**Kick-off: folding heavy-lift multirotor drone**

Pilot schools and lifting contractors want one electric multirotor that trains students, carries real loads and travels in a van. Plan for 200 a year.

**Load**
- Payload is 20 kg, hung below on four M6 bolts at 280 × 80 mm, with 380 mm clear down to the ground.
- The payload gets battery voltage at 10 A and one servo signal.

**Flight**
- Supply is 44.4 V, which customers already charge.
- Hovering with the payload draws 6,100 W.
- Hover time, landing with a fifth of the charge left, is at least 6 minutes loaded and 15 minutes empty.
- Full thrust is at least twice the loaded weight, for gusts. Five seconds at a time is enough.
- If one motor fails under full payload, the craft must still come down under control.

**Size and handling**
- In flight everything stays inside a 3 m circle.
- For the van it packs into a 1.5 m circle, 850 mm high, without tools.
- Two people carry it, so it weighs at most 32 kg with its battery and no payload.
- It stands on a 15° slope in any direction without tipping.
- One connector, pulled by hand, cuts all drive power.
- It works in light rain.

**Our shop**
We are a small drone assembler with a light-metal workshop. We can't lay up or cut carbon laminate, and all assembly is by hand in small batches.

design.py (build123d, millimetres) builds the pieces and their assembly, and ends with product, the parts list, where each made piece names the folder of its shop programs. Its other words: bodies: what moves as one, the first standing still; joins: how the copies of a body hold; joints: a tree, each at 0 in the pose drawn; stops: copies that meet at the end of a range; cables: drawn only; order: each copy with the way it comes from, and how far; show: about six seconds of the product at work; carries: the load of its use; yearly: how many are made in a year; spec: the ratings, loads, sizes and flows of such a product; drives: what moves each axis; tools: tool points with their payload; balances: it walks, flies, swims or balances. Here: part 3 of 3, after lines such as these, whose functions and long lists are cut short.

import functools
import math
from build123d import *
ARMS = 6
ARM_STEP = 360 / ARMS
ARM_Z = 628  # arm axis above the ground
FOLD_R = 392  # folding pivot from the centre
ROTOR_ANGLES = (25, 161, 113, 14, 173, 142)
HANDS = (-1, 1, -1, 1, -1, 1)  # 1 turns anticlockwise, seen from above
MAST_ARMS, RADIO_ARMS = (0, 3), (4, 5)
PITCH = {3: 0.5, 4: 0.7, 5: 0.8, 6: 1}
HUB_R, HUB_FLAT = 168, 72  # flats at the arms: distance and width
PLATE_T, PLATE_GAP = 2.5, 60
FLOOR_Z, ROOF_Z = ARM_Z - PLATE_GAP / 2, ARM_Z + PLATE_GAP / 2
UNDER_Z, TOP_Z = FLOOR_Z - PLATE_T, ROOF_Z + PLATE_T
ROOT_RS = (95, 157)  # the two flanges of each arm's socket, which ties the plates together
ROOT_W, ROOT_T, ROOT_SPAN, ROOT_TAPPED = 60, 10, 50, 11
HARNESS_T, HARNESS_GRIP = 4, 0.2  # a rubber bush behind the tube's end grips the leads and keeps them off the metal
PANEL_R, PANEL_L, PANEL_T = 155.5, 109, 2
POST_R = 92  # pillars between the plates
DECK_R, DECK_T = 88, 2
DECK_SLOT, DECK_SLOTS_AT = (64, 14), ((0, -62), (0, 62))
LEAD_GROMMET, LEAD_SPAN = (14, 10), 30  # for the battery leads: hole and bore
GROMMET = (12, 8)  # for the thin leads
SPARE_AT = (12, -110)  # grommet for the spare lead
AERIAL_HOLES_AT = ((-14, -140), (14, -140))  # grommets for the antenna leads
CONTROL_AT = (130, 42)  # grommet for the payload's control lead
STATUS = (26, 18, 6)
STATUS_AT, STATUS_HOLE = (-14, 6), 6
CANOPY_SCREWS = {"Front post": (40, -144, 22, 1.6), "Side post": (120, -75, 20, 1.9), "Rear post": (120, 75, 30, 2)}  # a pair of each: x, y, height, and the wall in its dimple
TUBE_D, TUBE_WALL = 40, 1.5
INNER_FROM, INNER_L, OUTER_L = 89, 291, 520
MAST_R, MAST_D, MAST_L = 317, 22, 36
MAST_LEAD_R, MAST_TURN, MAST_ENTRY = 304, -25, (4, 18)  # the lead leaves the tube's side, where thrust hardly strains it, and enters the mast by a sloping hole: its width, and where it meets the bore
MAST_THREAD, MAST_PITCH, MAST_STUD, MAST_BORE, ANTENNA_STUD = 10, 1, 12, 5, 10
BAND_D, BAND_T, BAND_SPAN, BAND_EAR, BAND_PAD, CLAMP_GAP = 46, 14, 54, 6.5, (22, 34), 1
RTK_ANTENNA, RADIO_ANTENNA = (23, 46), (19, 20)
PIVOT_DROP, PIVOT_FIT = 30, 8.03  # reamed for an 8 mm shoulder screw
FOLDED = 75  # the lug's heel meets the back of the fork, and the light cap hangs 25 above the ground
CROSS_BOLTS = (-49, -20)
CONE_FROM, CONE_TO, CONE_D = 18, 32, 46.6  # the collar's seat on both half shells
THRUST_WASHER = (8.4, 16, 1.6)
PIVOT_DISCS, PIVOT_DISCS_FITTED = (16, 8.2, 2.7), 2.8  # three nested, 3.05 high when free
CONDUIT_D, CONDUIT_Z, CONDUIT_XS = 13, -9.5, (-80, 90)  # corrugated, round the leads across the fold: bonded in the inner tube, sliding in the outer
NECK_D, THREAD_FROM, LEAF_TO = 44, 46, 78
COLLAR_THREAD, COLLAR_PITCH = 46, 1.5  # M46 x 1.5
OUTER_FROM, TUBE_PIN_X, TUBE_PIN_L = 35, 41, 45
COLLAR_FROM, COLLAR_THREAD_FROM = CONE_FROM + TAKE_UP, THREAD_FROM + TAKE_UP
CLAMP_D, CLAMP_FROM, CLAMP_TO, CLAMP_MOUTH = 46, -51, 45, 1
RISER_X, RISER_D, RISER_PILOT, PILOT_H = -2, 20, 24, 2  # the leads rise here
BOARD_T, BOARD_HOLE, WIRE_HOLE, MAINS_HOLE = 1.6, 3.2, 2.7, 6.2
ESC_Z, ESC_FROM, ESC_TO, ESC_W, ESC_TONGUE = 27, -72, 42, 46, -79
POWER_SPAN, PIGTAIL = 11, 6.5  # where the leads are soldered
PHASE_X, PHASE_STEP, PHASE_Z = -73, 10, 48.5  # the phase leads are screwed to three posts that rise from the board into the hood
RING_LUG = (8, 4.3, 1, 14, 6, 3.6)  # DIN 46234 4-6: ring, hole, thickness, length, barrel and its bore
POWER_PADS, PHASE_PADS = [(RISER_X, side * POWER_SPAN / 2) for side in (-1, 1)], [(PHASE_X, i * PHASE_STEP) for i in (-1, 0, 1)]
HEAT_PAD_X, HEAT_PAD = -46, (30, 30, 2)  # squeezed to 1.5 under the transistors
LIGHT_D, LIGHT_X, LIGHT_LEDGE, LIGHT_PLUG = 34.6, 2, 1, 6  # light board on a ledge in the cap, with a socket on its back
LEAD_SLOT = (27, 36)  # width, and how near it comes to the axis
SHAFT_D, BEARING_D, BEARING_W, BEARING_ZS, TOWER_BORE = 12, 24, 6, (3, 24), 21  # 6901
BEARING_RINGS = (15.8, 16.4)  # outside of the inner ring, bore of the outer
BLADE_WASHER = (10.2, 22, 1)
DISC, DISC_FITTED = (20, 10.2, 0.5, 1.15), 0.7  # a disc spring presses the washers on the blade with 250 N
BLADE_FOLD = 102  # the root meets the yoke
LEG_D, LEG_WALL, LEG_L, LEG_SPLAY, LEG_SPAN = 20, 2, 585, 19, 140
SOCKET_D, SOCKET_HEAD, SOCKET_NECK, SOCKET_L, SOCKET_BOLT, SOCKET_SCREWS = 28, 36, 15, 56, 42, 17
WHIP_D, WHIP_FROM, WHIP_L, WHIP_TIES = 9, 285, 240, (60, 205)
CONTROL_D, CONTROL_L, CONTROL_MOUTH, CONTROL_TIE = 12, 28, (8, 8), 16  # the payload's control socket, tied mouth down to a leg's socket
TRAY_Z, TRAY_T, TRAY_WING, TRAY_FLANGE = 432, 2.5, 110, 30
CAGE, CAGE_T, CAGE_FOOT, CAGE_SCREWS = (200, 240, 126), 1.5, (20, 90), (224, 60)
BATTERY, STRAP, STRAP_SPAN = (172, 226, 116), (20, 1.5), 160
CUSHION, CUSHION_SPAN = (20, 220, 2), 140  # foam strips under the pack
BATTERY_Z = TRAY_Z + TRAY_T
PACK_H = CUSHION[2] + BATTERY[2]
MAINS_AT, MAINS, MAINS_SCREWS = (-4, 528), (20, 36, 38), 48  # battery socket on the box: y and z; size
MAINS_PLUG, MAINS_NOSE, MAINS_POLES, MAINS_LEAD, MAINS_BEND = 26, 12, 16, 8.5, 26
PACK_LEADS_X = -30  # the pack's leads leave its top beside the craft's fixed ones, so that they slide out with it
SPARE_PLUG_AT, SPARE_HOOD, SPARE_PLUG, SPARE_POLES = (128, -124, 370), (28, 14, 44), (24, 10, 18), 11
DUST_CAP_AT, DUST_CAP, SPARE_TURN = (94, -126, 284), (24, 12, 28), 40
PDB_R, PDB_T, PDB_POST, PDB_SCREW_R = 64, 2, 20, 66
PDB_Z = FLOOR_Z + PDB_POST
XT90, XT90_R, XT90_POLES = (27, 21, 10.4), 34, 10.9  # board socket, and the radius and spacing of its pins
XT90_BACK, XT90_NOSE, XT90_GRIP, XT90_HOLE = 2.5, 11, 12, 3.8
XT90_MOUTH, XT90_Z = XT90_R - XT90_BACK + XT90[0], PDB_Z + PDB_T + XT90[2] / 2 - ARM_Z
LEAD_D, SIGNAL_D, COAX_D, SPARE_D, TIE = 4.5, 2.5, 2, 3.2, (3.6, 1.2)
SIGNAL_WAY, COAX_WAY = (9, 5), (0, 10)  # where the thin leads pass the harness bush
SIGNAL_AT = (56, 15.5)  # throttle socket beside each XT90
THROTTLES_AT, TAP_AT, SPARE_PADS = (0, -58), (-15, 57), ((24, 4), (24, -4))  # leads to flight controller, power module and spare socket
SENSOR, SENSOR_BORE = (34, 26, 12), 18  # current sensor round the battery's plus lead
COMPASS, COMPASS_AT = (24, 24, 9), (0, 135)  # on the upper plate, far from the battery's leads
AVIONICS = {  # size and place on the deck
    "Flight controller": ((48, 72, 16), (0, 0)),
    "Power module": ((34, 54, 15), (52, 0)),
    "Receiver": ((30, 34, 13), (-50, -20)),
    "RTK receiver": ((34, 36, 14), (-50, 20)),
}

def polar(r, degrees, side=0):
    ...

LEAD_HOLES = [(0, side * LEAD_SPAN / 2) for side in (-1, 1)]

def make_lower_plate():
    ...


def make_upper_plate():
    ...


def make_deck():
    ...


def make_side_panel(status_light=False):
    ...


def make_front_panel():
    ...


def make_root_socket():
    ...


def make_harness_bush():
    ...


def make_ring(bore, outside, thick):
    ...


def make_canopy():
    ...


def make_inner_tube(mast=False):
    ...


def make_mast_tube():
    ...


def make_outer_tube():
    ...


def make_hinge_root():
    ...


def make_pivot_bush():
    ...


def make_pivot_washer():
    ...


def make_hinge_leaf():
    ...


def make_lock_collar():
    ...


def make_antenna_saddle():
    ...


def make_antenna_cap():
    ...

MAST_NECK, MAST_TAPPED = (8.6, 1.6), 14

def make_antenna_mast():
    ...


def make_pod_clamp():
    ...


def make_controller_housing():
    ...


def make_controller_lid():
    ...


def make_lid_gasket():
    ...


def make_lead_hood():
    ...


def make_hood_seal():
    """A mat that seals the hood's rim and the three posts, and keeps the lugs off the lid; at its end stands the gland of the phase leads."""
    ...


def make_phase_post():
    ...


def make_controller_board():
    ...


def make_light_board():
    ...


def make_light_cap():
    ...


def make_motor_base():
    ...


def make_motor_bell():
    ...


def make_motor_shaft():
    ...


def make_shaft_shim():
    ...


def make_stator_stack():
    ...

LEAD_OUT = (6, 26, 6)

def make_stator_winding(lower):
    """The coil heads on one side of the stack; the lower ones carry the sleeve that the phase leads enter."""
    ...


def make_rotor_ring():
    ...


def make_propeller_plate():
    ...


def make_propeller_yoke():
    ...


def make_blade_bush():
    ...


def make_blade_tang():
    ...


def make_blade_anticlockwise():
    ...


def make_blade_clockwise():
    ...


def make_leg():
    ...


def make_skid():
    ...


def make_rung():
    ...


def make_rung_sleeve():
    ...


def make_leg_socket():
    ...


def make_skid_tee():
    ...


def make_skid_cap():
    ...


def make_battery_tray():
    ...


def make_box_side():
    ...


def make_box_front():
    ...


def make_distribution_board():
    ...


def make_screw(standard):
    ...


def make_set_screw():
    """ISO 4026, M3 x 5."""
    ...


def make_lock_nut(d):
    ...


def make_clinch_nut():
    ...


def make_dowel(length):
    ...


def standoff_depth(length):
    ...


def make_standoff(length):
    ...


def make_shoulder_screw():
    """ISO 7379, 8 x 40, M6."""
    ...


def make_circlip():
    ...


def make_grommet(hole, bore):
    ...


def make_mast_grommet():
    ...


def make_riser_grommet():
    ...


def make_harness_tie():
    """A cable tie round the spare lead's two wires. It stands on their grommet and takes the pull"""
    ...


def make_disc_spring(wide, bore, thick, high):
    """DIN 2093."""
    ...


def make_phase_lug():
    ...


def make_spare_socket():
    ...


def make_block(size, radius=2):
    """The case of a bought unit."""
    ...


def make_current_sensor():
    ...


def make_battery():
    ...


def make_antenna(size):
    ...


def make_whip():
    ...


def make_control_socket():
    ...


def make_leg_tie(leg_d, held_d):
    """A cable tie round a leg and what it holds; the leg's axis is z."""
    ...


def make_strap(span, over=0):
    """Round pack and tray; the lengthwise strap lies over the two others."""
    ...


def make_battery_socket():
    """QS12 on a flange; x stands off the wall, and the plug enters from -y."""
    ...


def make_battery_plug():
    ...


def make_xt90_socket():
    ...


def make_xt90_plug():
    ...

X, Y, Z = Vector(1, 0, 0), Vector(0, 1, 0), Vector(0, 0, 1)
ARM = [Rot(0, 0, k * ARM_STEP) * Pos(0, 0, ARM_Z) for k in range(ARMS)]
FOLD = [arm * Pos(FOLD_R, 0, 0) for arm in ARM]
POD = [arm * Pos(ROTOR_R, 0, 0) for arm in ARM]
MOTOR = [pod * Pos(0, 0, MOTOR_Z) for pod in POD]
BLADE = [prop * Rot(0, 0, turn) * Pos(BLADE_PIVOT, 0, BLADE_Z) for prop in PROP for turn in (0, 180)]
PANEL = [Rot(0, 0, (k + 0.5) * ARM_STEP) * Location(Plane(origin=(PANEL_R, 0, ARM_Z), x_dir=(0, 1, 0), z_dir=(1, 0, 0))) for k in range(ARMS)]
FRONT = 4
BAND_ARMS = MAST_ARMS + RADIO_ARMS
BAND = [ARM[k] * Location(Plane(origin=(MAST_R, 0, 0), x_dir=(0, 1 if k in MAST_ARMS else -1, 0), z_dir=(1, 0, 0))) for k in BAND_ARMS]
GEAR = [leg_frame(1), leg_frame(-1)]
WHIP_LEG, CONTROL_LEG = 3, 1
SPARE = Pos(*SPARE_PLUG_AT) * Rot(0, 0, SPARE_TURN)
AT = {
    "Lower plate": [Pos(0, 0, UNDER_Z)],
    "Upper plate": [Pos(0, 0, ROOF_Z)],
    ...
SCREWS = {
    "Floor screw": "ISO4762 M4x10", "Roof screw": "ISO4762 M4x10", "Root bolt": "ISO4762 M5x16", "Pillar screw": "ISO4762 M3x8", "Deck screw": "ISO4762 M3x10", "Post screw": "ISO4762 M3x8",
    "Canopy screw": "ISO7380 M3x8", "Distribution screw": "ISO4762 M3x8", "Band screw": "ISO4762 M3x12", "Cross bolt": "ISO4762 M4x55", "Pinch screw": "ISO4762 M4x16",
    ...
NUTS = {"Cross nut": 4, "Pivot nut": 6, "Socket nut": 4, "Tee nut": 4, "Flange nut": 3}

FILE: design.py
def copies(name, shape=None):
    shape = shape or (make_screw(SCREWS[name]) if name in SCREWS else make_lock_nut(NUTS[name]))
    return [place * shape for place in AT[name]]


if __name__ == "__main__":
    assembly = Compound(children=[
        *copies("Lower plate", make_lower_plate()),  # Lower plate
        *copies("Upper plate", make_upper_plate()),  # Upper plate
        *copies("Deck", make_deck()),  # Deck
        *copies("Canopy", make_canopy()),  # Canopy
        *copies("Side panel", make_side_panel()),  # Side panel
        *copies("Front panel", make_front_panel()),  # Front panel
        *copies("Status light", make_block(STATUS)),  # Status light
        *copies("Root socket", make_root_socket()),  # Root socket
        *copies("Root dowel", make_dowel(ROOT_T)),  # Root dowel
        *copies("Hub pillar", make_standoff(PLATE_GAP)),  # Hub pillar
        *copies("Front post", make_standoff(CANOPY_SCREWS["Front post"][2])),  # Front post
        *copies("Side post", make_standoff(CANOPY_SCREWS["Side post"][2])),  # Side post
        *copies("Rear post", make_standoff(CANOPY_SCREWS["Rear post"][2])),  # Rear post
        *copies("Board pillar", make_standoff(PDB_POST)),  # Board pillar
        *copies("Grommet", make_grommet(*GROMMET)),  # Grommet
        *copies("Lead grommet", make_grommet(*LEAD_GROMMET)),  # Lead grommet
        *copies("Current sensor", make_current_sensor()),  # Current sensor
        *copies("Compass", make_block(COMPASS)),  # Compass
        *copies("Distribution board", make_distribution_board()),  # Distribution board
        *copies("Arm socket", make_xt90_socket()),  # Arm socket
        *copies("Arm plug", make_xt90_plug()),  # Arm plug
        *copies("Flight controller", make_block(AVIONICS["Flight controller"][0], 4)),  # Flight controller
        *copies("Power module", make_block(AVIONICS["Power module"][0])),  # Power module
        *copies("Receiver", make_block(AVIONICS["Receiver"][0])),  # Receiver
        *copies("RTK receiver", make_block(AVIONICS["RTK receiver"][0])),  # RTK receiver
        *copies("Inner tube", make_inner_tube()),  # Inner tube
        *copies("Mast tube", make_mast_tube()),  # Mast tube
        *copies("Harness bush", make_harness_bush()),  # Harness bush
        *copies("Harness tie", make_harness_tie()),  # Harness tie
        *copies("Mast grommet", make_mast_grommet()),  # Mast grommet
        *copies("Antenna saddle", make_antenna_saddle()),  # Antenna saddle
        *copies("Antenna cap", make_antenna_cap()),  # Antenna cap
        *copies("Antenna mast", make_antenna_mast()),  # Antenna mast
        *copies("RTK antenna", make_antenna(RTK_ANTENNA)),  # RTK antenna
        *copies("Radio antenna", make_antenna(RADIO_ANTENNA)),  # Radio antenna
        *copies("Hinge root", make_hinge_root()),  # Hinge root
        *copies("Pivot screw", make_shoulder_screw()),  # Pivot screw
        *copies("Pivot bush", make_pivot_bush()),  # Pivot bush
        *copies("Pivot spring", make_disc_spring(*PIVOT_DISCS, PIVOT_DISCS_FITTED)),  # Pivot spring
        *copies("Pivot washer", make_pivot_washer()),  # Pivot washer
        *copies("Thrust washer", make_ring(*THRUST_WASHER)),  # Thrust washer
        *copies("Hinge leaf", make_hinge_leaf()),  # Hinge leaf
        *copies("Lock collar", make_lock_collar()),  # Lock collar
        *copies("Outer tube", make_outer_tube()),  # Outer tube
        *copies("Tube pin", make_dowel(TUBE_PIN_L)),  # Tube pin
        *copies("Pod clamp", make_pod_clamp()),  # Pod clamp
        *copies("Lock screw", make_set_screw()),  # Lock screw
        *copies("Controller housing", make_controller_housing()),  # Controller housing
        *copies("Heat pad", make_block(HEAT_PAD)),  # Heat pad
        *copies("Riser grommet", make_riser_grommet()),  # Riser grommet
        *copies("Controller board", make_controller_board()),  # Controller board
        *copies("Phase post", make_phase_post()),  # Phase post
        *copies("Lid gasket", make_lid_gasket()),  # Lid gasket
        *copies("Controller lid", make_controller_lid()),  # Controller lid
        *copies("Hood seal", make_hood_seal()),  # Hood seal
        *copies("Phase lug", make_phase_lug()),  # Phase lug
        *copies("Lead hood", make_lead_hood()),  # Lead hood
        *copies("Light cap", make_light_cap()),  # Light cap
        *copies("Light board", make_light_board()),  # Light board
        *copies("Motor base", make_motor_base()),  # Motor base
        *copies("Stator stack", make_stator_stack()),  # Stator stack
        *copies("Lower coils", make_stator_winding(lower=True)),  # Lower coils
        *copies("Upper coils", make_stator_winding(lower=False)),  # Upper coils
        *copies("Bearing outer ring", make_ring(BEARING_RINGS[1], BEARING_D, BEARING_W)),  # Bearing outer ring
        *copies("Bearing inner ring", make_ring(SHAFT_D, BEARING_RINGS[0], BEARING_W)),  # Bearing inner ring
        *copies("Motor bell", make_motor_bell()),  # Motor bell
        *copies("Rotor ring", make_rotor_ring()),  # Rotor ring
        *copies("Motor shaft", make_motor_shaft()),  # Motor shaft
        *copies("Shaft shim", make_shaft_shim()),  # Shaft shim
        *copies("Shaft circlip", make_circlip()),  # Shaft circlip
        *copies("Propeller plate", make_propeller_plate()),  # Propeller plate
        *copies("Propeller yoke", make_propeller_yoke()),  # Propeller yoke
        *copies("Blade bush", make_blade_bush()),  # Blade bush
        *copies("Blade washer", make_ring(*BLADE_WASHER)),  # Blade washer
        *copies("Blade spring", make_disc_spring(*DISC)),  # Blade spring
        *copies("Blade tang", make_blade_tang()),  # Blade tang
        *copies("Blade clockwise", make_blade_clockwise()),  # Blade clockwise
        *copies("Blade anticlockwise", make_blade_anticlockwise()),  # Blade anticlockwise
        *copies("Leg socket", make_leg_socket()),  # Leg socket
        *copies("Leg", make_leg()),  # Leg
        *copies("Rung", make_rung()),  # Rung
        *copies("Rung sleeve", make_rung_sleeve()),  # Rung sleeve
        *copies("Skid tee", make_skid_tee()),  # Skid tee
        *copies("Skid", make_skid()),  # Skid
        *copies("Skid cap", make_skid_cap()),  # Skid cap
        *copies("Whip antenna", make_whip()),  # Whip antenna
        *copies("Whip tie", make_leg_tie(LEG_D, WHIP_D)),  # Whip tie
        *copies("Control socket", make_control_socket()),  # Control socket
        *copies("Control tie", make_leg_tie(SOCKET_D, CONTROL_D)),  # Control tie
        *copies("Battery tray", make_battery_tray()),  # Battery tray
        *copies("Clinch nut", make_clinch_nut()),  # Clinch nut
        *copies("Box side", make_box_side()),  # Box side
        *copies("Box front", make_box_front()),  # Box front
        *copies("Front nut", make_clinch_nut()),  # Front nut
        *copies("Cushion", make_block(CUSHION)),  # Cushion
        *copies("Battery", make_battery()),  # Battery
        *copies("Battery strap", make_strap(BATTERY[0])),  # Battery strap
        *copies("Long strap", make_strap(BATTERY[1], STRAP[1])),  # Long strap
        *copies("Battery socket", make_battery_socket()),  # Battery socket
        *copies("Battery plug", make_battery_plug()),  # Battery plug
        *copies("Spare socket", make_spare_socket()),  # Spare socket
        *copies("Dust cap", make_block(DUST_CAP, 4)),  # Dust cap
        *copies("Floor screw"),  # Floor screw
        *copies("Roof screw"),  # Roof screw
        *copies("Root bolt"),  # Root bolt
        *copies("Root pinch screw"),  # Root pinch screw
        *copies("Pillar screw"),  # Pillar screw
        *copies("Deck screw"),  # Deck screw
        *copies("Post screw"),  # Post screw
        *copies("Canopy screw"),  # Canopy screw
        *copies("Distribution screw"),  # Distribution screw
        *copies("Band screw"),  # Band screw
        *copies("Cross bolt"),  # Cross bolt
        *copies("Cross nut"),  # Cross nut
        *copies("Pivot nut"),  # Pivot nut
        *copies("Pinch screw"),  # Pinch screw
        *copies("Board screw"),  # Board screw
        *copies("Lid screw"),  # Lid screw
        *copies("Phase screw"),  # Phase screw
        *copies("Hood screw"),  # Hood screw
        *copies("Motor screw"),  # Motor screw
        *copies("Light screw"),  # Light screw
        *copies("Propeller screw"),  # Propeller screw
        *copies("Blade screw"),  # Blade screw
        *copies("Socket screw"),  # Socket screw
        *copies("Socket bolt"),  # Socket bolt
        *copies("Socket nut"),  # Socket nut
        *copies("Rung screw"),  # Rung screw
        *copies("Tee bolt"),  # Tee bolt
        *copies("Tee nut"),  # Tee nut
        *copies("Tray screw"),  # Tray screw
        *copies("Box screw"),  # Box screw
        *copies("Front screw"),  # Front screw
        *copies("Flange screw"),  # Flange screw
        *copies("Flange nut"),  # Flange nut
    ])


# ================================================================ the product
def each(*names):
    return [f"{name}-{i + 1}" for name in names for i in range(len(AT[name]))]


def share(k, *names, of=ARMS):
    """The copies of these pieces that belong to arm k (or to the k-th of so many)."""
    return [copy for name in names for copy in each(name)[k * len(AT[name]) // of:(k + 1) * len(AT[name]) // of]]


def one(name, k=0):
    return f"{name}-{k + 1}"


def spot(place, x=0, y=0, z=0):
    return [round(v, 3) for v in (place * Pos(x, y, z)).position]


def way(place, direction):
    return [round(v, 5) for v in ((place * Pos(direction)).position - place.position).normalized()]


def thread(d, start, end, male=False, pitch=None):
    return {"male": male, "d": d, "pitch": pitch or PITCH[d], "from": list(start), "to": list(end)}


def made(folder, material="aluminium 6061-T6", finish="black anodised", **more):
    return {"folder": folder, "material": material, "finish": finish, **more}


def bought(name, material, finish, grams, **more):
    return {"bought": name, "material": material, "finish": finish, "grams": grams, **more}


def standoff(length, grams):
    deep = standoff_depth(length)
    return bought(f"hexagon standoff M3 x {length}, female-female, 5.5 across flats, brass", "brass", "brass", grams, threads=[thread(3, (0, 0, 0), (0, 0, deep)), thread(3, (0, 0, length), (0, 0, length - deep))])


SILVER = "aluminium"
MOTOR_SET = "frameless outrunner motor 9616, 110 KV, 36 slots, 42 poles, 48 V, 80 A peak, 12 AWG leads"
stud = lambda length: [thread(MAST_THREAD, (0, 0, 0), (0, 0, -length), True, MAST_PITCH)]
PIECES = {
    "Lower plate": made("lower_plate"),
    "Upper plate": made("upper_plate"),
    "Deck": made("deck"),
    "Side panel": made("side_panel"),
    "Front panel": made("front_panel"),
    "Canopy": made("canopy", "ASA", "#e01830 plastic"),
    "Root socket": made("root_socket"),
    "Distribution board": made("distribution_board", "FR4", "green"),
    "Inner tube": made("inner_tube"),
    "Mast tube": made("mast_tube"),
    "Outer tube": made("outer_tube"),
    "Antenna saddle": made("antenna_saddle"),
    "Antenna cap": made("antenna_cap"),
    "Antenna mast": made("antenna_mast", threads=stud(MAST_STUD) + [thread(MAST_THREAD, (0, 0, MAST_L), (0, 0, MAST_L - MAST_TAPPED + 2 * MAST_PITCH), pitch=MAST_PITCH)]),
    "Harness bush": made("harness_bush", "rubber EPDM", "black rubber"),
    "Hinge root": made("hinge_root"),
    "Pivot bush": made("pivot_bush", "stainless steel 303", "stainless steel"),
    "Pivot washer": made("pivot_washer", "stainless steel 303", "stainless steel"),
    "Hinge leaf": made("hinge_leaf", threads=[thread(COLLAR_THREAD, (THREAD_FROM, 0, 0), (LEAF_TO, 0, 0), True, COLLAR_PITCH)]),
    # The collar's thread is hard anodised and greased, so that it doesn't gall on the leaf's, which is masked
    "Lock collar": made("lock_collar", threads=[thread(COLLAR_THREAD, (COLLAR_THREAD_FROM, 0, 0), (LEAF_TO, 0, 0), pitch=COLLAR_PITCH)]),
    "Pod clamp": made("pod_clamp", finish=SILVER),
    "Controller housing": made("controller_housing", finish=SILVER),
    "Controller lid": made("controller_lid", finish=SILVER),
    "Lid gasket": made("lid_gasket", "silicone", "grey rubber"),
    "Lead hood": made("lead_hood", "PC V0", "#c4c6c8 plastic"),
    "Hood seal": made("hood_seal", "silicone", "grey rubber"),
    "Controller board": made("controller_board", "FR4", "green"),  # dipped in conformal lacquer once its leads and posts are on
    "Phase post": made("phase_post", "brass C360", "tin"),
    "Light cap": made("light_cap", "PC", "clear"),
    "Light board": made("light_board", "FR4", "white"),
    "Motor base": made("motor_base", finish=SILVER),
    "Motor bell": made("motor_bell", finish=SILVER),
    "Motor shaft": made("motor_shaft", "stainless steel 420", "stainless steel"),
    "Shaft shim": made("shaft_shim", "stainless steel 303", "stainless steel"),
    "Propeller plate": made("propeller_plate", finish=SILVER),
    "Propeller yoke": made("propeller_yoke", finish=SILVER),
    "Blade bush": made("blade_bush", "stainless steel 303", "stainless steel"),
    "Blade tang": made("blade_tang", "aluminium 7075-T6", SILVER),
    "Blade clockwise": made("blade_clockwise", "PA6-GF30", "#85858f plastic"),
    "Blade anticlockwise": made("blade_anticlockwise", "PA6-GF30", "#85858f plastic"),
    "Leg socket": made("leg_socket"),
    "Leg": made("leg"),
    "Rung": made("rung"),
    "Rung sleeve": made("rung_sleeve"),
    "Skid tee": made("skid_tee"),
    "Skid": made("skid"),
    "Skid cap": made("skid_cap", "rubber EPDM", "black rubber"),
    "Battery tray": made("battery_tray", "aluminium 5052-H32"),
    "Box side": made("box_side", "aluminium 5052-H32"),
    "Box front": made("box_front", "aluminium 5052-H32"),
    "Stator stack": bought(MOTOR_SET, "laminated silicon steel", "steel", 330),
    "Lower coils": bought(MOTOR_SET, "copper, varnished", "copper", 55),
    "Upper coils": bought(MOTOR_SET, "copper, varnished", "copper", 50),
    "Rotor ring": bought(MOTOR_SET, "steel ring with neodymium magnets", "black paint", 150),
    "Bearing outer ring": {"bought": "BEARING 6901"},
    "Bearing inner ring": {"bought": "BEARING 6901"},
    "Shaft circlip": bought("shaft circlip DIN 471 12 x 1, groove 11.5 x 1.1", "spring steel", "blackened spring steel", 0.5),
    "Heat pad": bought("thermal gap pad 30 x 30 x 2, 3 W/mK", "silicone", "grey rubber", 4),
    "Phase lug": bought("bare crimp ring terminal DIN 46234 4-6, M4", "tinned copper", "tin", 1.4),
    "Lock screw": {"bought": "ISO4026 M3x5", "finish": "blackened steel"},
    "Blade washer": bought("ptfe washer 10.2 x 22 x 1", "ptfe", "white plastic", 0.6),
    "Blade spring": bought("disc spring DIN 2093 C, 20 x 10.2 x 0.5, 254 N", "stainless spring steel 301", "stainless steel", 0.91, flexible=True),
    "Thrust washer": bought("friction washer M8, 8.4 x 16 x 1.6, phenolic fabric", "phenolic laminate", "brown plastic", 0.3),
    "Pivot spring": bought("three nested disc springs DIN 2093 A, 16 x 8.2 x 0.9, free height 3.05, 3030 N at 2.8", "stainless spring steel 301", "stainless steel", 3.2),
    "Pivot screw": bought("shoulder screw 8 x 40, M6, ISO 7379, 12.9", "alloy steel 12.9", "zinc flake steel", 23, threads=[thread(6, (0, 0, -2), (0, 0, -11), True)]),
    "Root dowel": {"bought": f"ISO2338 4x{ROOT_T}"},
    "Harness tie": bought("cable tie 3.6 x 140, nylon, 180 N", "pa66", "black plastic", 0.3, flexible=True),
    "Mast grommet": bought("rubber grommet for a 5 mm hole, 5 x 3, 1.5 mm panel", "rubber", "black rubber", 0.19, flexible=True),
    "Riser grommet": bought("flanged rubber cable bush for a 20 mm hole, bore 17, 11 long", "rubber", "black rubber", 1.3, flexible=True),
    "Tube pin": {"bought": f"ISO2338 4x{TUBE_PIN_L}"},
    "Clinch nut": {"bought": "CLINCH M4"},
    "Front nut": {"bought": "CLINCH M4"},
    "Hub pillar": standoff(PLATE_GAP, 12.6),
    **{name: standoff(post, grams) for (name, (x, y, post, floor)), grams in zip(CANOPY_SCREWS.items(), (4.16, 3.52, 5.93))},
    "Board pillar": standoff(PDB_POST, 3.52),
    "Grommet": bought("push-in rubber grommet for a 12 mm hole, 12 x 8, 2.5 mm panel", "rubber", "black rubber", 0.8, flexible=True),
    "Lead grommet": bought("push-in rubber grommet for a 14 mm hole, 14 x 10, 2.5 mm panel", "rubber", "black rubber", 1, flexible=True),
    "Arm socket": bought("XT90PW-M board socket, 45 A, 90 A peak", "nylon, gold-plated brass", "yellow plastic", 8),
    "Arm plug": bought("XT90-F cable plug, 45 A, 90 A peak", "nylon, gold-plated brass", "yellow plastic", 7),
    "Current sensor": bought("Hall current sensor 600 A, 18 mm window, 5 V 0.1 W", "plastic case", "black plastic", 28),
    "Compass": bought("three-axis compass module, 5 V 0.1 W", "plastic case", "black plastic", 6),
    "Flight controller": bought("flight controller with gyroscopes, accelerometers and barometer, 5 V 3 W", "aluminium case", "dark grey paint", 85),
    "Power module": bought("power module, 60 V to 5 V 5 A, fused, with battery voltage output", "aluminium case", "black anodised", 40),
    "Receiver": bought("radio control and telemetry receiver, 5 V 1 W", "plastic case", "black plastic", 18),
    "RTK receiver": bought("RTK satellite receiver, two antenna inputs, 5 V 1 W", "aluminium case", "black anodised", 30),
    "Status light": bought("LED status light, 5 V 0.3 W", "polycarbonate", "dark grey plastic", 4),
    "RTK antenna": bought("helical GNSS antenna 23 x 46, M10 x 1 stud", "plastic case", "black plastic", 18, threads=stud(ANTENNA_STUD)),
    "Radio antenna": bought("stub antenna 2.4 GHz 19 x 20, M10 x 1 stud", "plastic case", "black plastic", 10, threads=stud(ANTENNA_STUD)),
    "Whip antenna": bought("telemetry whip antenna 9 x 240", "plastic case", "dark grey plastic", 22),
    "Whip tie": bought("cable tie 3.6 x 140, nylon, 180 N", "pa66", "black plastic", 0.7, flexible=True),
    "Control socket": bought("M8 three-pole cable socket 12 x 28, IP67, for a payload's servo signal", "moulded polyurethane, brass contacts", "black plastic", 5),
    "Control tie": bought("cable tie 3.6 x 140, nylon, 180 N", "pa66", "black plastic", 0.7, flexible=True),
    "Battery": bought("lithium polymer battery pack 12S, 44.4 V, 22 Ah, 25 C, with handle, protection board (600 A trip), 500 A time-lag fuse and thermistor", "lithium polymer cells", "black plastic", 5800),
    "Cushion": bought("self-adhesive EPDM foam strip 20 x 2, 220 long", "foam", "black rubber", 1.5),
    "Battery strap": bought("hook-and-loop battery strap 20 x 650", "webbing", "black fabric", 16, flexible=True),
    "Long strap": bought("hook-and-loop strap 20 x 800", "webbing", "black fabric", 19, flexible=True),
    "Battery socket": bought("QS12 anti-spark flange socket, 250 A, 500 A peak", "nylon, gold-plated copper", "black plastic", 60),
    "Battery plug": bought("QS12 anti-spark cable plug, 250 A, 500 A peak", "nylon, gold-plated copper", "yellow plastic", 52),
    "Spare socket": bought("XT90H cable socket with hood, 45 A", "nylon, gold-plated brass", "black plastic", 15),
    "Dust cap": bought("XT90 dust cap on a lanyard", "rubber", "black rubber", 4),
    **{name: {"bought": standard, "finish": "stainless steel"} for name, standard in SCREWS.items()},
    **{name: {"bought": f"ISO10511 M{d}", "finish": "stainless steel"} for name, d in NUTS.items()},
}

INNER_TUBES = [one("Mast tube", MAST_ARMS.index(k)) if k in MAST_ARMS else one("Inner tube", [j for j in range(ARMS) if j not in MAST_ARMS].index(k)) for k in range(ARMS)]
BLADES = [one("Blade anticlockwise" if HANDS[i // 2] > 0 else "Blade clockwise", i // 4 * 2 + i % 2) for i in range(2 * ARMS)]
POD_PIECES = ("Hinge leaf", "Outer tube", "Tube pin", "Pod clamp", "Pinch screw", "Controller housing", "Heat pad", "Riser grommet", "Controller board", "Board screw", "Controller lid", "Lid screw",
              "Lock screw", "Phase post", "Lid gasket", "Hood seal", "Phase lug", "Phase screw", "Lead hood", "Hood screw",
              "Motor screw", "Light cap", "Light board", "Light screw", "Motor base", "Stator stack", "Lower coils", "Upper coils", "Bearing outer ring")
ROTOR_PIECES = ("Motor bell", "Rotor ring", "Motor shaft", "Shaft shim", "Shaft circlip", "Bearing inner ring", "Propeller plate", "Propeller yoke", "Propeller screw",
                "Blade bush", "Blade washer", "Blade spring", "Blade screw")
UNLOCKED = 360 * (CONE_TO - COLLAR_FROM + 3) / COLLAR_PITCH  # the collar has left the cone
PARKED = [(90 - ROTOR_ANGLES[k] + k * ARM_STEP) % 180 for k in range(ARMS)]  # the propeller lies across its arm
MOTOR_TORQUE, MOTOR_PEAK, MOTOR_RPM = 3.5, 7, 3900  # 0.087 N m an ampere, at 40 and 80 A; at 3,900 rpm the propeller takes the peak and lifts 175 N
PAYLOAD_KG = 20  # loaded, it hovers at 2,600 rpm and 3.2 N m, and full thrust is 2.3 times its weight

bodies, joints, stops, drives, joins = {"frame": each("Lower plate")}, [], [], [], []
for k in range(ARMS):
    arm, collar, rotor = f"arm {k + 1}", f"collar {k + 1}", f"rotor {k + 1}"
    bodies |= {arm: share(k, *POD_PIECES), collar: share(k, "Lock collar"), rotor: share(k, *ROTOR_PIECES)}
    joints += [
        {"name": f"fold {k + 1}", "type": "hinge", "on": "frame", "moves": arm, "at": spot(FOLD[k], z=-PIVOT_DROP), "axis": way(FOLD[k], Y), "range": [0, FOLDED],
         "after": {collar: UNLOCKED, rotor: PARKED[k]}, "holds_by": share(k, "Lock collar", "Hinge root")},
        {"name": collar, "type": "screw", "on": arm, "moves": collar, "at": spot(FOLD[k]), "axis": way(FOLD[k], X), "pitch": COLLAR_PITCH,
         "range": [0, 360 * (LEAF_TO - COLLAR_THREAD_FROM) / COLLAR_PITCH], "comes_out": True},
        {"name": rotor, "type": "hinge", "on": arm, "moves": rotor, "at": spot(MOTOR[k]), "axis": [0, 0, 1]},
    ]
    stops += [{"joint": f"fold {k + 1}", "at": at, "between": share(k, "Hinge leaf", "Hinge root")} for at in (0, FOLDED)]
    drives.append({"joint": rotor, "by": share(k, "Stator stack", "Rotor ring"), "rated": MOTOR_TORQUE, "peak": MOTOR_PEAK, "speed": 6 * MOTOR_RPM, "brake": False})
    for i, letter in enumerate("ab", 2 * k):
        blade = f"blade {k + 1}{letter}"
        bodies[blade] = [BLADES[i], one("Blade tang", i)]
        joins.append([*bodies[blade], "overmould"])
        joints.append({"name": blade, "type": "hinge", "on": rotor, "moves": blade, "at": spot(BLADE[i]), "axis": [0, 0, 1], "range": [-BLADE_FOLD, BLADE_FOLD],
                       "holds_by": [one("Blade washer", 2 * i + 1), BLADES[i]]})
        stops += [{"joint": blade, "at": at, "between": [BLADES[i], one("Propeller yoke", k)]} for at in (-BLADE_FOLD, BLADE_FOLD)]
    joins += [[one(a, k), one(b, k), how] for a, b, how in (
        ("Outer tube", "Hinge leaf", "glue"), ("Tube pin", "Hinge leaf", "press"), ("Pod clamp", "Outer tube", "clamp"), ("Light board", "Light cap", "glue"),
        ("Heat pad", "Controller housing", "glue"),  # it clings by its own tack, and the board presses on it
        ("Stator stack", "Motor base", "glue"), ("Rotor ring", "Motor bell", "glue"), ("Motor shaft", "Motor bell", "press"), ("Shaft circlip", "Motor shaft", "snap"))]
    joins += [[ring, one("Motor base", k), "press"] for ring in share(k, "Bearing outer ring")]
    joins += [[ring, one("Motor shaft", k), "press"] for ring in share(k, "Bearing inner ring")]
    joins += [[one("Root dowel", k), one("Root socket", k), "press"], [one("Hinge root", k), INNER_TUBES[k], "glue"], [one("Riser grommet", k), one("Controller housing", k), "glue"]]
    joins += [[one("Root socket", k), INNER_TUBES[k], "clamp"], *[[post, one("Controller board", k), "solder"] for post in share(k, "Phase post")]]
    joins += [[one("Arm socket", k), "Distribution board-1", "solder"], [one("Arm plug", k), one("Arm socket", k), "press"]]  # the contacts' springs hold the plug
joins += [[grommet, carrier, "snap"] for grommet, carrier in zip(each("Mast grommet"), each("Mast tube"))]
joins += [[one("Antenna saddle", i), INNER_TUBES[k], "clamp"] for i, k in enumerate(BAND_ARMS)]
joins += [[one(name), "Deck-1", "glue"] for name in AVIONICS] + [["Status light-1", "Front panel-1", "glue"]]  # foam tape, which also damps the gyroscopes
joins += [["Compass-1", "Upper plate-1", "glue"], ["Current sensor-1", "Lower plate-1", "glue"]]
joins += [[cap, one("Skid", i // 2), "press"] for i, cap in enumerate(each("Skid cap"))]
joins += [[nut, "Battery tray-1", "press"] for nut in each("Clinch nut")] + [[nut, "Box front-1", "press"] for nut in each("Front nut")]
joins += [[strip, "Battery tray-1", "glue"] for strip in each("Cushion")]
joins += [[strap, "Battery-1", "tie"] for strap in each("Battery strap", "Long strap")]  # drawn tight through a buckle and closed by hook and loop
joins += [[tie, held, "tie"] for tie in each("Whip tie") for held in ("Whip antenna-1", one("Leg", WHIP_LEG))]
joins += [["Control tie-1", held, "tie"] for held in ("Control socket-1", one("Leg socket", CONTROL_LEG))]
joins += [[grommet, "Lower plate-1", "snap"] for grommet in each("Grommet", "Lead grommet")] + [["Battery plug-1", "Battery socket-1", "press"]]  # the contacts' springs hold the plug


def put(what, direction=None, travel=30, **more):
    step = {"put": what if isinstance(what, list) else [what], **more}
    return step if direction is None else {**step, "from": list(direction), "travel": travel}


def drive_in(names, other=10):
    """Screws, nuts and sleeves, each along its own axis."""
    places = {copy: AT[copy.rpartition("-")[0]][int(copy.rpartition("-")[2]) - 1] for copy in names}
    ways = {}
    for copy, place in places.items():
        length = float(SCREWS.get(copy.rpartition("-")[0], f"x{other}").rpartition("x")[2])
        ways.setdefault((tuple(way(place, Z)), length), []).append(copy)
    return [put(some, direction, length + 2) for (direction, length), some in ways.items()]


def group(name, *steps):
    return {"group": name, "steps": list(steps)}


def arm_groups(k):
    mine, out, side = (lambda *names: share(k, *names)), way(ARM[k], X), way(ARM[k], Y)
    back = [-v for v in out]
    lower, upper = zip(mine("Bearing outer ring"), mine("Bearing inner ring"))
    bands = [i for i, j in enumerate(BAND_ARMS) if j == k]
    washers = mine("Blade washer")
    return [
        # Each bell is balanced with its ring on, to grade G6.3
        group(f"bell {k + 1}", put(mine("Motor bell")), put(mine("Motor shaft"), Z, 55), put(mine("Rotor ring"), -Z, 45)),
        # The base is screwed to the press's nest by its four M4. While the shaft goes in, a tube anvil backs the upper inner ring through the empty lower seat.
        # The lower bearing follows, with the shaft's head backed, on a flat sleeve that pushes both its rings, so that no press force passes the balls
        group(f"motor {k + 1}", put(mine("Motor base")), put(list(upper), Z, 10), put(mine("Stator stack", "Lower coils", "Upper coils"), Z, 35),
              put(f"@bell {k + 1}", Z, 40), put(list(lower), -Z, 15), put(mine("Shaft shim"), -Z, 10), put(mine("Shaft circlip"), -Z, 10)),
        group(f"light {k + 1}", put(mine("Light cap")), put(mine("Light board"), back, 22)),
        group(f"controller {k + 1}", put(mine("Controller board")), put(mine("Phase post"), Z, 5)),
        # The supply leads are potted in the riser grommet with silicone. The motor comes with seal and lugs on its leads, which are screwed down from above
        group(f"pod {k + 1}", put(mine("Pod clamp")), put(mine("Controller housing"), Z, 10), put(mine("Heat pad", "Riser grommet"), Z, 30), put(f"@controller {k + 1}", Z, 25),
              *drive_in(mine("Board screw")), put(mine("Lid gasket"), Z, 10), put(mine("Controller lid"), Z, 10), *drive_in(mine("Lid screw")), put(f"@motor {k + 1}", Z, 20), *drive_in(mine("Motor screw")),
              put(mine("Hood seal"), Z, 55), put(mine("Phase lug"), Z, 12), *drive_in(mine("Phase screw")), put(mine("Lead hood"), Z, 55), *drive_in(mine("Hood screw")),
              put(f"@light {k + 1}", out, 25), *drive_in(mine("Light screw"))),
        group(f"outer arm {k + 1}", put(mine("Hinge leaf")), put(mine("Outer tube"), out, 50), put(mine("Tube pin"), side, 50), put(mine("Lock collar"), out, OUTER_L + 30),
              put(f"@pod {k + 1}", out, 90), *drive_in(mine("Lock screw")), *drive_in(mine("Pinch screw"))),
        group(f"socket {k + 1}", put(mine("Root socket")), put(mine("Root dowel"), -Z, 12)),
        group(f"whole arm {k + 1}", put(INNER_TUBES[k]), *[put(one("Mast grommet", i), way(ARM[k], -Y), 6) for i, j in enumerate(MAST_ARMS) if j == k],
              put(mine("Hinge root"), out, 60), *drive_in(mine("Cross bolt")), *drive_in(mine("Cross nut")),
              *[step for i in bands for step in (put(one("Antenna saddle", i), way(BAND[i], Y)), put(one("Antenna cap", i), way(BAND[i], -Y)), *drive_in(share(i, "Band screw", of=len(BAND))))],
              put(f"@outer arm {k + 1}", out, 60), put(mine("Thrust washer"), -Z, 20), put(mine("Pivot screw"), way(ARM[k], -Y), 55), put(mine("Pivot bush"), side, 30),
              *[put(discs, side, 25) for discs in mine("Pivot spring")], *drive_in(mine("Pivot washer"), 15), *drive_in(mine("Pivot nut"))),
        *[group(f"blade {i + 1}", put(one("Blade tang", i)), put(BLADES[i], Z, 10)) for i in (2 * k, 2 * k + 1)],
        # The blades are weighed and paired within 0.1 g, and each propeller is balanced on its pilot by trimming a tip
        group(f"propeller {k + 1}", put(mine("Propeller plate")), put(mine("Blade bush"), Z, 12), put(washers[::2], Z, 12),
              *[put(f"@blade {i + 1}", Z, 25) for i in (2 * k, 2 * k + 1)], put(washers[1::2], Z, 12), put(mine("Blade spring"), Z, 12), put(mine("Propeller yoke"), Z, 20), *drive_in(mine("Blade screw"))),
    ]


def ladder(i):
    mine = lambda *names: share(i, *names, of=2)
    along, up = way(GEAR[i], Y), way(GEAR[i], Z)
    caps, legs = mine("Skid cap"), mine("Leg")
    return [
        group(f"skid {i + 1}", put(mine("Skid")), put(mine("Skid tee")[0], [-v for v in along], 210), put(mine("Skid tee")[1], along, 210), *drive_in(mine("Tee bolt")[1::2]), *drive_in(mine("Tee nut")[1::2]),
              put(caps[0], [-v for v in along], 55), put(caps[1], along, 55)),
        group(f"ladder {i + 1}", put(legs[0]), put(mine("Rung"), along, 20), put(legs[1], along, 20), *drive_in(mine("Rung sleeve"), LEG_D), *drive_in(mine("Rung screw")),
              put(f"@skid {i + 1}", [-v for v in up], 35),
              *drive_in(mine("Tee bolt")[::2]), *drive_in(mine("Tee nut")[::2])),
    ]


order = [
    *[step for k in range(ARMS) for step in arm_groups(k)], *ladder(0), *ladder(1),
    group("distribution", put("Distribution board-1"), put(each("Arm socket"), Z, 12)),
    group("roof", put("Upper plate-1"), put(each(*CANOPY_SCREWS, "Compass"), Z, 10), *drive_in(each("Post screw"))),
    group("avionics", put("Deck-1"), put(each(*AVIONICS), Z, 10)),
    group("box", put("Box front-1"), *drive_in(each("Front nut")), put("Box side-1", X, 10), put("Box side-2", -X, 10), *drive_in(each("Front screw")),
          put("Battery socket-1", X, 10), *drive_in(each("Flange screw")), *drive_in(each("Flange nut"))),
    group("battery box", put("Battery tray-1"), *drive_in(each("Clinch nut")), put(each("Cushion"), Z, 10), put("@box", Z, 40), *drive_in(each("Box screw"))),
    put("Lower plate-1"), put(each("Grommet", "Lead grommet"), -Z, 10), put("Current sensor-1", Z, 10),
    put(each("Leg socket"), -Z, 10), *drive_in(each("Socket screw")),
    *[put(f"@socket {k + 1}", Z, 10) for k in range(ARMS)], *drive_in(each("Floor screw")),
    put(each("Hub pillar", "Board pillar"), Z, 10), *drive_in(each("Pillar screw")),
    put("@distribution", Z, 50), *drive_in(each("Distribution screw")), put(each("Harness tie"), in_place="tied"),
    put(each("Side panel", "Front panel"), Z, 70), put("@roof", Z, 15), *drive_in(each("Roof screw")),
    put("Status light-1", -Y, 20),
    *[put(f"@ladder {i + 1}", way(GEAR[i], -Z), 50) for i in range(2)], *drive_in(each("Socket bolt")), *drive_in(each("Socket nut")),
    put("@battery box", -Z, 200), *drive_in(each("Tray screw")),
    # Each arm goes in whole, with its plug and harness bush ahead of it; the short bolt sets it upright, and the pinch screws clamp it
    *[put(what, way(ARM[k], X), 90) for k in range(ARMS) for what in (one("Harness bush", k), f"@whole arm {k + 1}")], *drive_in(each("Root bolt")), *drive_in(each("Root pinch screw")),
    *[put(one("Arm plug", k), path=[[*polar(XT90_NOSE + 0.5, k * ARM_STEP), 0], [0, 0, 12], [*polar(-14, k * ARM_STEP), 0], [0, 0, 60]]) for k in range(ARMS)],
    put("@avionics", Z, 20), *drive_in(each("Deck screw")),
    put(each("Antenna mast"), Z, 12), put(each("RTK antenna"), Z, 12), put(each("Radio antenna"), -Z, 12),
    put("Whip antenna-1", -Y, 40), put(each("Whip tie"), in_place="tied"), put("Control socket-1", Y, 40), put("Control tie-1", in_place="tied"),
    put("Spare socket-1", -Y, 40), put("Dust cap-1", -Y, 40),
    put("Canopy-1", Z, 60), *drive_in(each("Canopy screw")),
    *[step for k in range(ARMS) for step in (put(f"@propeller {k + 1}", Z, 15), *drive_in(share(k, "Propeller screw")))],
    put("Battery-1", Y, 260), put(each("Battery strap"), in_place="tied"), put("Long strap-1", in_place="tied"),
    put("Battery plug-1", path=[[0, -MAINS_NOSE - 1, 0], [6, 0, -42], [0, 45, 0], [110, 0, 0]]),
]

# Supply rails
#   44.4 V: battery with its 500 A time-lag fuse and 600 A protection board, anti-spark plug (250 A, 500 A peak; the hard disconnect), 6 AWG pair, distribution board.
#     Hovering takes 60 A, or 140 A with the payload. The flight controller holds the pack's current to 240 A, and allows full throttle, 480 A, for 5 s at a time.
#     The pack's fuse and protection board carry full throttle on all six arms, and open on a short circuit ahead of the branch fuses.
#     Each arm: 60 A fuse, XT90 (45 A, 90 A peak), 12 AWG pair, controller board (40 A, 80 A peak), three 12 AWG phase leads, stator.
#       The board measures its bridge's current, limits it to 80 A, and trips at 100 A. A shorted arm blows its own fuse; the other five stay supplied, and the flight controller lands the craft at once.
#     Two more branches have a fuse on the distribution board: the spare lead for a payload, 15 A, and the power module's lead, 2 A.
#   12 V, 0.5 A, and 3.3 V, 0.1 A, made on each controller board: gate drivers, the light board on its own lead, the microcontroller.
#   5 V, 5 A: the power module, fed from the distribution board; it supplies the flight controller, and through it receiver, RTK receiver, compass, current sensor and status light.
# Signals
#   Throttle: flight controller, eight-core lead, distribution board, one lead down each arm. The motors run without brake or encoder.
#   Battery: its voltage from the power module and its current from the Hall sensor, each on its lead to the flight controller, which counts the charge, warns and lands.
#   Heading: the two RTK antennas; the compass, corrected by the measured current, stands in for them.
#   Antennas: three coaxial leads to the receiver, two through the side arms to the RTK receiver.
#   Payload: a servo signal with 5 V from the flight controller, on a thin lead to the control socket.
#   Stop: the radio's stop switch takes all six throttles away; pulling the battery plug cuts every drive.
WORLD = Location()
RED, BLACK, GREY = "red rubber", "black rubber", "grey plastic"
ON_DECK, PDB_TOP = TOP_Z + DECK_T, PDB_Z + PDB_T
SLACK = [(FOLD_R + CONDUIT_XS[1] + 45 * (i + 1), 12 if i % 2 == 0 else -12) for i in range(6)]  # waves in the outer tube, which the fold draws out


def run(body, place, *points):
    return [[body, spot(place, *point), way(place, Vector(direction))] for point, direction in points]


def cable(d, finish, *runs):
    return {"d": d, "finish": finish, "through": [point for some in runs for point in some]}


def over_the_fold(k, y, z):
    return (run("frame", FOLD[k], *[((x, y, CONDUIT_Z + z), X) for x in (CONDUIT_XS[0], CROSS_BOLTS[1])])
            + run(f"arm {k + 1}", FOLD[k], *[((x, y, CONDUIT_Z + z), X) for x in (THREAD_FROM, CONDUIT_XS[1])]))


def through_the_bush(k, y, z):
    return run("frame", ARM[k], *[((r, y, z), X) for r in (INNER_FROM - HARNESS_T, ROOT_RS[0] + 5)])


def slack(k, y, z):
    return run(f"arm {k + 1}", ARM[k], *[((r, y, wave + z), X) for r, wave in SLACK])


cables = []
for k in range(ARMS):
    arm = f"arm {k + 1}"
    cables.append(cable(CONDUIT_D, "black plastic", over_the_fold(k, 0, 0)))
    for side, colour in ((1, BLACK), (-1, RED)):
        y, paired, up = side * XT90_POLES / 2, side * LEAD_D / 2, side * POWER_SPAN / 2
        cables.append(cable(LEAD_D, colour, run("frame", ARM[k], ((XT90_MOUTH + XT90_GRIP, y, XT90_Z), X)), through_the_bush(k, y, XT90_Z), over_the_fold(k, paired, -1), slack(k, paired, -1),
                            run(arm, POD[k], ((RISER_X - 20, up, -6), X), ((RISER_X, up, 14), Z), ((RISER_X, up, ESC_Z), Z))))
    cables.append(cable(SIGNAL_D, GREY, run("frame", ARM[k], ((*SIGNAL_AT, PDB_TOP - ARM_Z), Z), ((SIGNAL_AT[0] + 12, SIGNAL_AT[1] - 2, SIGNAL_WAY[1]), X)),
                        through_the_bush(k, *SIGNAL_WAY), over_the_fold(k, 0, 3), slack(k, 0, 3),
                        run(arm, POD[k], ((RISER_X - PIGTAIL - 12, 0, 4), X), ((RISER_X - PIGTAIL, 0, 16), Z), ((RISER_X - PIGTAIL, 0, ESC_Z), Z))))
    cables.append(cable(2, GREY, run(arm, POD[k], ((RISER_X + PIGTAIL, 0, ESC_Z), -Z), ((RISER_X + PIGTAIL, 0, 12), -Z), ((RISER_X + PIGTAIL + 12, 0, 0), X), ((CLAMP_TO + LIGHT_X - BOARD_T - LIGHT_PLUG, 0, 0), X))))
    for x, y in PHASE_PADS:
        cables.append(cable(LEAD_D, BLACK, run(arm, POD[k], ((x + RING_LUG[3], y, PHASE_Z), X), ((-LEAD_SLOT[1] - 2 - LEAD_OUT[0], y, PHASE_Z), X))))

MAINS_X, (MAINS_Y, MAINS_Z) = (CAGE[0] + MAINS[0]) / 2, MAINS_AT
for (x, y), side, lean, rise, out, colour in zip(LEAD_HOLES, (-1, 1), (14, -8), (50, 51), (-105, -95), (RED, BLACK)):
    z, back, top = MAINS_Z + side * MAINS_POLES / 2, MAINS_Y + MAINS[1] / 2, BATTERY_Z + CAGE[2]
    cables.append(cable(MAINS_LEAD, colour, run("frame", WORLD, ((x, y, PDB_Z), -Z), ((x, y, UNDER_Z), -Z), ((x + MAINS_BEND, y, UNDER_Z - MAINS_BEND), X),
                                                ((MAINS_X + lean - MAINS_BEND, back - MAINS_BEND, z + rise), X), ((MAINS_X + lean, back, z + rise), Y),
                                                ((MAINS_X + lean / 2, back + MAINS_BEND, z + rise / 2), (-lean, 0, -rise)), ((MAINS_X, back, z), -Y))))
    cables.append(cable(MAINS_LEAD, colour, run("frame", WORLD, ((MAINS_X, MAINS_Y - MAINS[1] / 2 - MAINS_PLUG, z), -Y), ((MAINS_X, out + MAINS_BEND, z), -Y), ((MAINS_X, out, z + MAINS_BEND), Z),
                                                ((MAINS_X, out, top + 3), Z), ((MAINS_X - MAINS_BEND, out, top + 3 + MAINS_BEND), -X),
                                                ((PACK_LEADS_X + MAINS_BEND, out, BATTERY_Z + PACK_H + MAINS_BEND), -X), ((PACK_LEADS_X, out, BATTERY_Z + PACK_H), -Z))))
for side, colour, pad in zip((-1, 1), (BLACK, RED), SPARE_PADS):  # the spare lead
    x, y, low = SPARE_AT[0] + side * SPARE_D / 2, SPARE_AT[1], PDB_Z - 13 + 2 * side
    cables.append(cable(SPARE_D, colour, run("frame", WORLD, ((*pad, PDB_Z), -Z), ((pad[0], pad[1] - 14, low), -Y), ((x + 2, -66, low), -Y), ((x, y + 12, FLOOR_Z + 18), -Y), ((x, y, FLOOR_Z + 6), -Z), ((x, y, UNDER_Z - 3), -Z),
                                             ((45, y - 14 + 2 * side, UNDER_Z - 22), (1, -0.2, -0.1)), ((102, -130 + 2 * side, 540), (0.3, 0, -1)), ((116, -128 + 2 * side, 460), (0.15, 0, -1))),
                        run("frame", SPARE, ((side * SPARE_POLES / 2, 0, SPARE_HOOD[2]), -Z))))
cables.append(cable(1.5, BLACK, run("frame", SPARE, ((-SPARE_HOOD[0] / 2, 0, 4), (-1, 0, -0.5))), run("frame", AT["Dust cap"][0], ((0, 0, DUST_CAP[2]), -Z))))  # lanyard

(FRONT_SLOT, REAR_SLOT), LEVEL = (y for x, y in DECK_SLOTS_AT), ON_DECK + 9
face = lambda name, side: AVIONICS[name][1][1] + side * AVIONICS[name][0][1] / 2
cables += [
    cable(2.5, GREY, run("frame", WORLD, ((*THROTTLES_AT, PDB_TOP), Z), ((6, FRONT_SLOT, ROOF_Z + 2), Z), ((6, FRONT_SLOT + 12, LEVEL + 2), Y), ((6, face("Flight controller", -1), LEVEL + 2), Y))),
    cable(3, RED, run("frame", WORLD, ((*TAP_AT, PDB_TOP), Z), ((16, REAR_SLOT, ROOF_Z), (0.3, 0, 1)), ((34, REAR_SLOT - 10, LEVEL + 2), (1, -1, 0)), ((48, face("Power module", 1), LEVEL), -Y))),
    cable(2.5, BLACK, run("frame", WORLD, ((44, face("Power module", -1), LEVEL), -Y), ((31, -48, LEVEL), -X), ((18, face("Flight controller", -1), LEVEL), Y))),
    cable(2.5, BLACK, run("frame", WORLD, ((-39, face("Receiver", -1), LEVEL), -Y), ((-29, -47, LEVEL), X), ((-19, face("Flight controller", -1), LEVEL), Y))),
    cable(2.5, BLACK, run("frame", WORLD, ((-39, face("RTK receiver", 1), LEVEL), Y), ((-29, 47, LEVEL), X), ((-19, face("Flight controller", 1), LEVEL), -Y))),
    cable(2, GREY, run("frame", WORLD, ((0, COMPASS_AT[1] - COMPASS[1] / 2, TOP_Z + 5), -Y), ((0, POST_R, LEVEL), -Y), ((0, face("Flight controller", 1), LEVEL), -Y))),
    cable(2, GREY, run("frame", AT["Current sensor"][0], ((-SENSOR[0] / 2, 0, SENSOR[2] / 2), -X), ((-SENSOR[0] / 2 - 10, -16, SENSOR[2] / 2), -Y)),
          run("frame", WORLD, ((-18, -69, PDB_Z), Z), ((-11, FRONT_SLOT, ROOF_Z + 2), Z), ((-12, FRONT_SLOT + 12, LEVEL + 2), Y), ((-12, face("Flight controller", -1), LEVEL + 2), Y))),
    cable(2, BLACK, run("frame", WORLD, ((-6, face("Flight controller", -1), LEVEL), -Y), ((-6, FRONT_SLOT + 9, LEVEL), -Y), ((-6, FRONT_SLOT, ON_DECK), -Z), ((-7, -84, ARM_Z + 20), -Y), ((-8, -104, ARM_Z + 18), -Y)),
          run("frame", PANEL[FRONT], ((*STATUS_AT, -6), Z), ((*STATUS_AT, PANEL_T), Z))),
    cable(2.5, GREY, run("frame", WORLD, ((-8, face("Flight controller", 1), LEVEL), Y), ((-8, REAR_SLOT - 7, LEVEL), Y), ((-8, REAR_SLOT + 3, ON_DECK), -Z), ((6, 72, ARM_Z + 20), X), ((62, 40, ARM_Z + 20), (1, -0.4, 0)),
                         ((112, 40, ARM_Z), (1, 0.1, -0.6)), ((*CONTROL_AT, FLOOR_Z + 4), -Z), ((*CONTROL_AT, UNDER_Z - 4), -Z),
                         ((142, 45, 562), (0.4, 0.1, -1)), ((153, 52, 550), (0.7, 0.7, 0)), ((154, 66, 572), (-0.3, 0.4, 1)), ((141, 82, 589), (-0.7, 0.7, 0))),
          run("frame", AT["Control socket"][0], ((0, 0, CONTROL_L), -Z))),
]
for i, k in enumerate(MAST_ARMS):
    x, sign = -20 - 6 * i, 1 - 2 * i
    cables.append(cable(COAX_D, GREY, run("frame", WORLD, ((-50 - 8 * i, face("RTK receiver", 1), LEVEL), Y), ((x - 10, REAR_SLOT - 3 + 5 * i, LEVEL), X), ((x, REAR_SLOT - 3 + 5 * i, ON_DECK - 1), -Z), ((sign * 36, 24, ARM_Z + 12), (sign, -0.8, 0))),
                        through_the_bush(k, *COAX_WAY), run("frame", ARM[k], ((MAST_LEAD_R - 10, -10, 0), X), ((MAST_LEAD_R, -TUBE_D / 2, 0), -Y), ((MAST_LEAD_R, -32, 12), Z)),
                        run("frame", AT["Antenna mast"][i], ((0, -32, MAST_ENTRY[1] - 32), (0, 1, 1)), ((0, -3, MAST_ENTRY[1] - 3), (0, 1, 1)), ((0, 0, MAST_ENTRY[1] + 4), Z), ((0, 0, MAST_L - ANTENNA_STUD), Z))))
for i, (x, y) in enumerate((*AERIAL_HOLES_AT, AERIAL_HOLES_AT[0])):
    lane, x = (-12, 9, -15)[i], x + (1.5, 0, -1.5)[i]
    inside = run("frame", WORLD, ((-52 + (0, 6, -6)[i], face("Receiver", -1), LEVEL - 3), -Y), (((-32, -26, -38)[i], FRONT_SLOT + (0, 4, -4)[i], LEVEL), X), (((-22, -16, -28)[i], FRONT_SLOT + (0, 4, -3)[i], ON_DECK - 1), -Z),
                 ((lane, -88, ARM_Z + 8), -Y), ((x, y + 22, ARM_Z - 4), (0, -1, -0.3)), ((x, y, FLOOR_Z + 2), -Z), ((x, y, UNDER_Z - 1), -Z))
    if i < len(RADIO_ARMS):
        outside = run("frame", ARM[RADIO_ARMS[i]], ((HUB_R + 20, (1 - 2 * i) * 22, -52), (1, 0, 0.3)), ((MAST_R - 70, (1 - 2 * i) * 6, -30), X), ((MAST_R - RADIO_ANTENNA[0] / 2, 0, -BAND_PAD[1] - RADIO_ANTENNA[1] / 3), X))
    else:
        outside = run("frame", WORLD, ((-70, -134, 574), (-1, 0.2, -0.1)), ((-116, -100, 550), (-0.3, 0.8, -0.7))) + run("frame", AT["Whip antenna"][0], ((0, 0, WHIP_L), -Z))
    cables.append(cable(COAX_D, GREY, inside, outside))

every = lambda name, value: {f"{name} {k + 1}": value(k) for k in range(ARMS)}
spun = lambda turns: every("rotor", lambda k: PARKED[k] + HANDS[k] * 360 * turns)
laid_back = {f"blade {k + 1}{letter}": 90 * (1 if letter == "a" else -1) * (1 if (ROTOR_ANGLES[k] + PARKED[k] - k * ARM_STEP) % 360 == 90 else -1) for k in range(ARMS) for letter in "ab"}

product = {
    "name": "Six-arm folding heavy-lift multirotor",
    "yearly": 200,
    "pieces": PIECES,
    "bodies": bodies,
    "joins": joins,
    "joints": joints,
    "stops": stops,
    "drives": drives,
    "tools": [{"on": "Battery tray-1", "at": [0, 0, TRAY_Z], "payload_kg": PAYLOAD_KG}],
    "balances": True,
    "cables": cables,
    "order": order,
    "show": [
        {"light": True, "seconds": 0.3},
        {"move": spun(6), "seconds": 3.5},
        {"move": laid_back | every("collar", lambda k: UNLOCKED), "seconds": 1.2},
        {"move": every("fold", lambda k: FOLDED), "seconds": 1.5},
    ],
    "carries": [{"on": ["Battery tray-1"], "newtons": round(9.81 * PAYLOAD_KG)}],
    "spec": {
        "grams": 24000,
        "volts": 44.4,
        "watts": 6100,  # hovering with the payload
        "loads": [{"on": "Motor base-1", "newtons": 190, "way": [0, 0, 1], "at": spot(MOTOR[0])}],  # full thrust on a fresh battery
    },
}
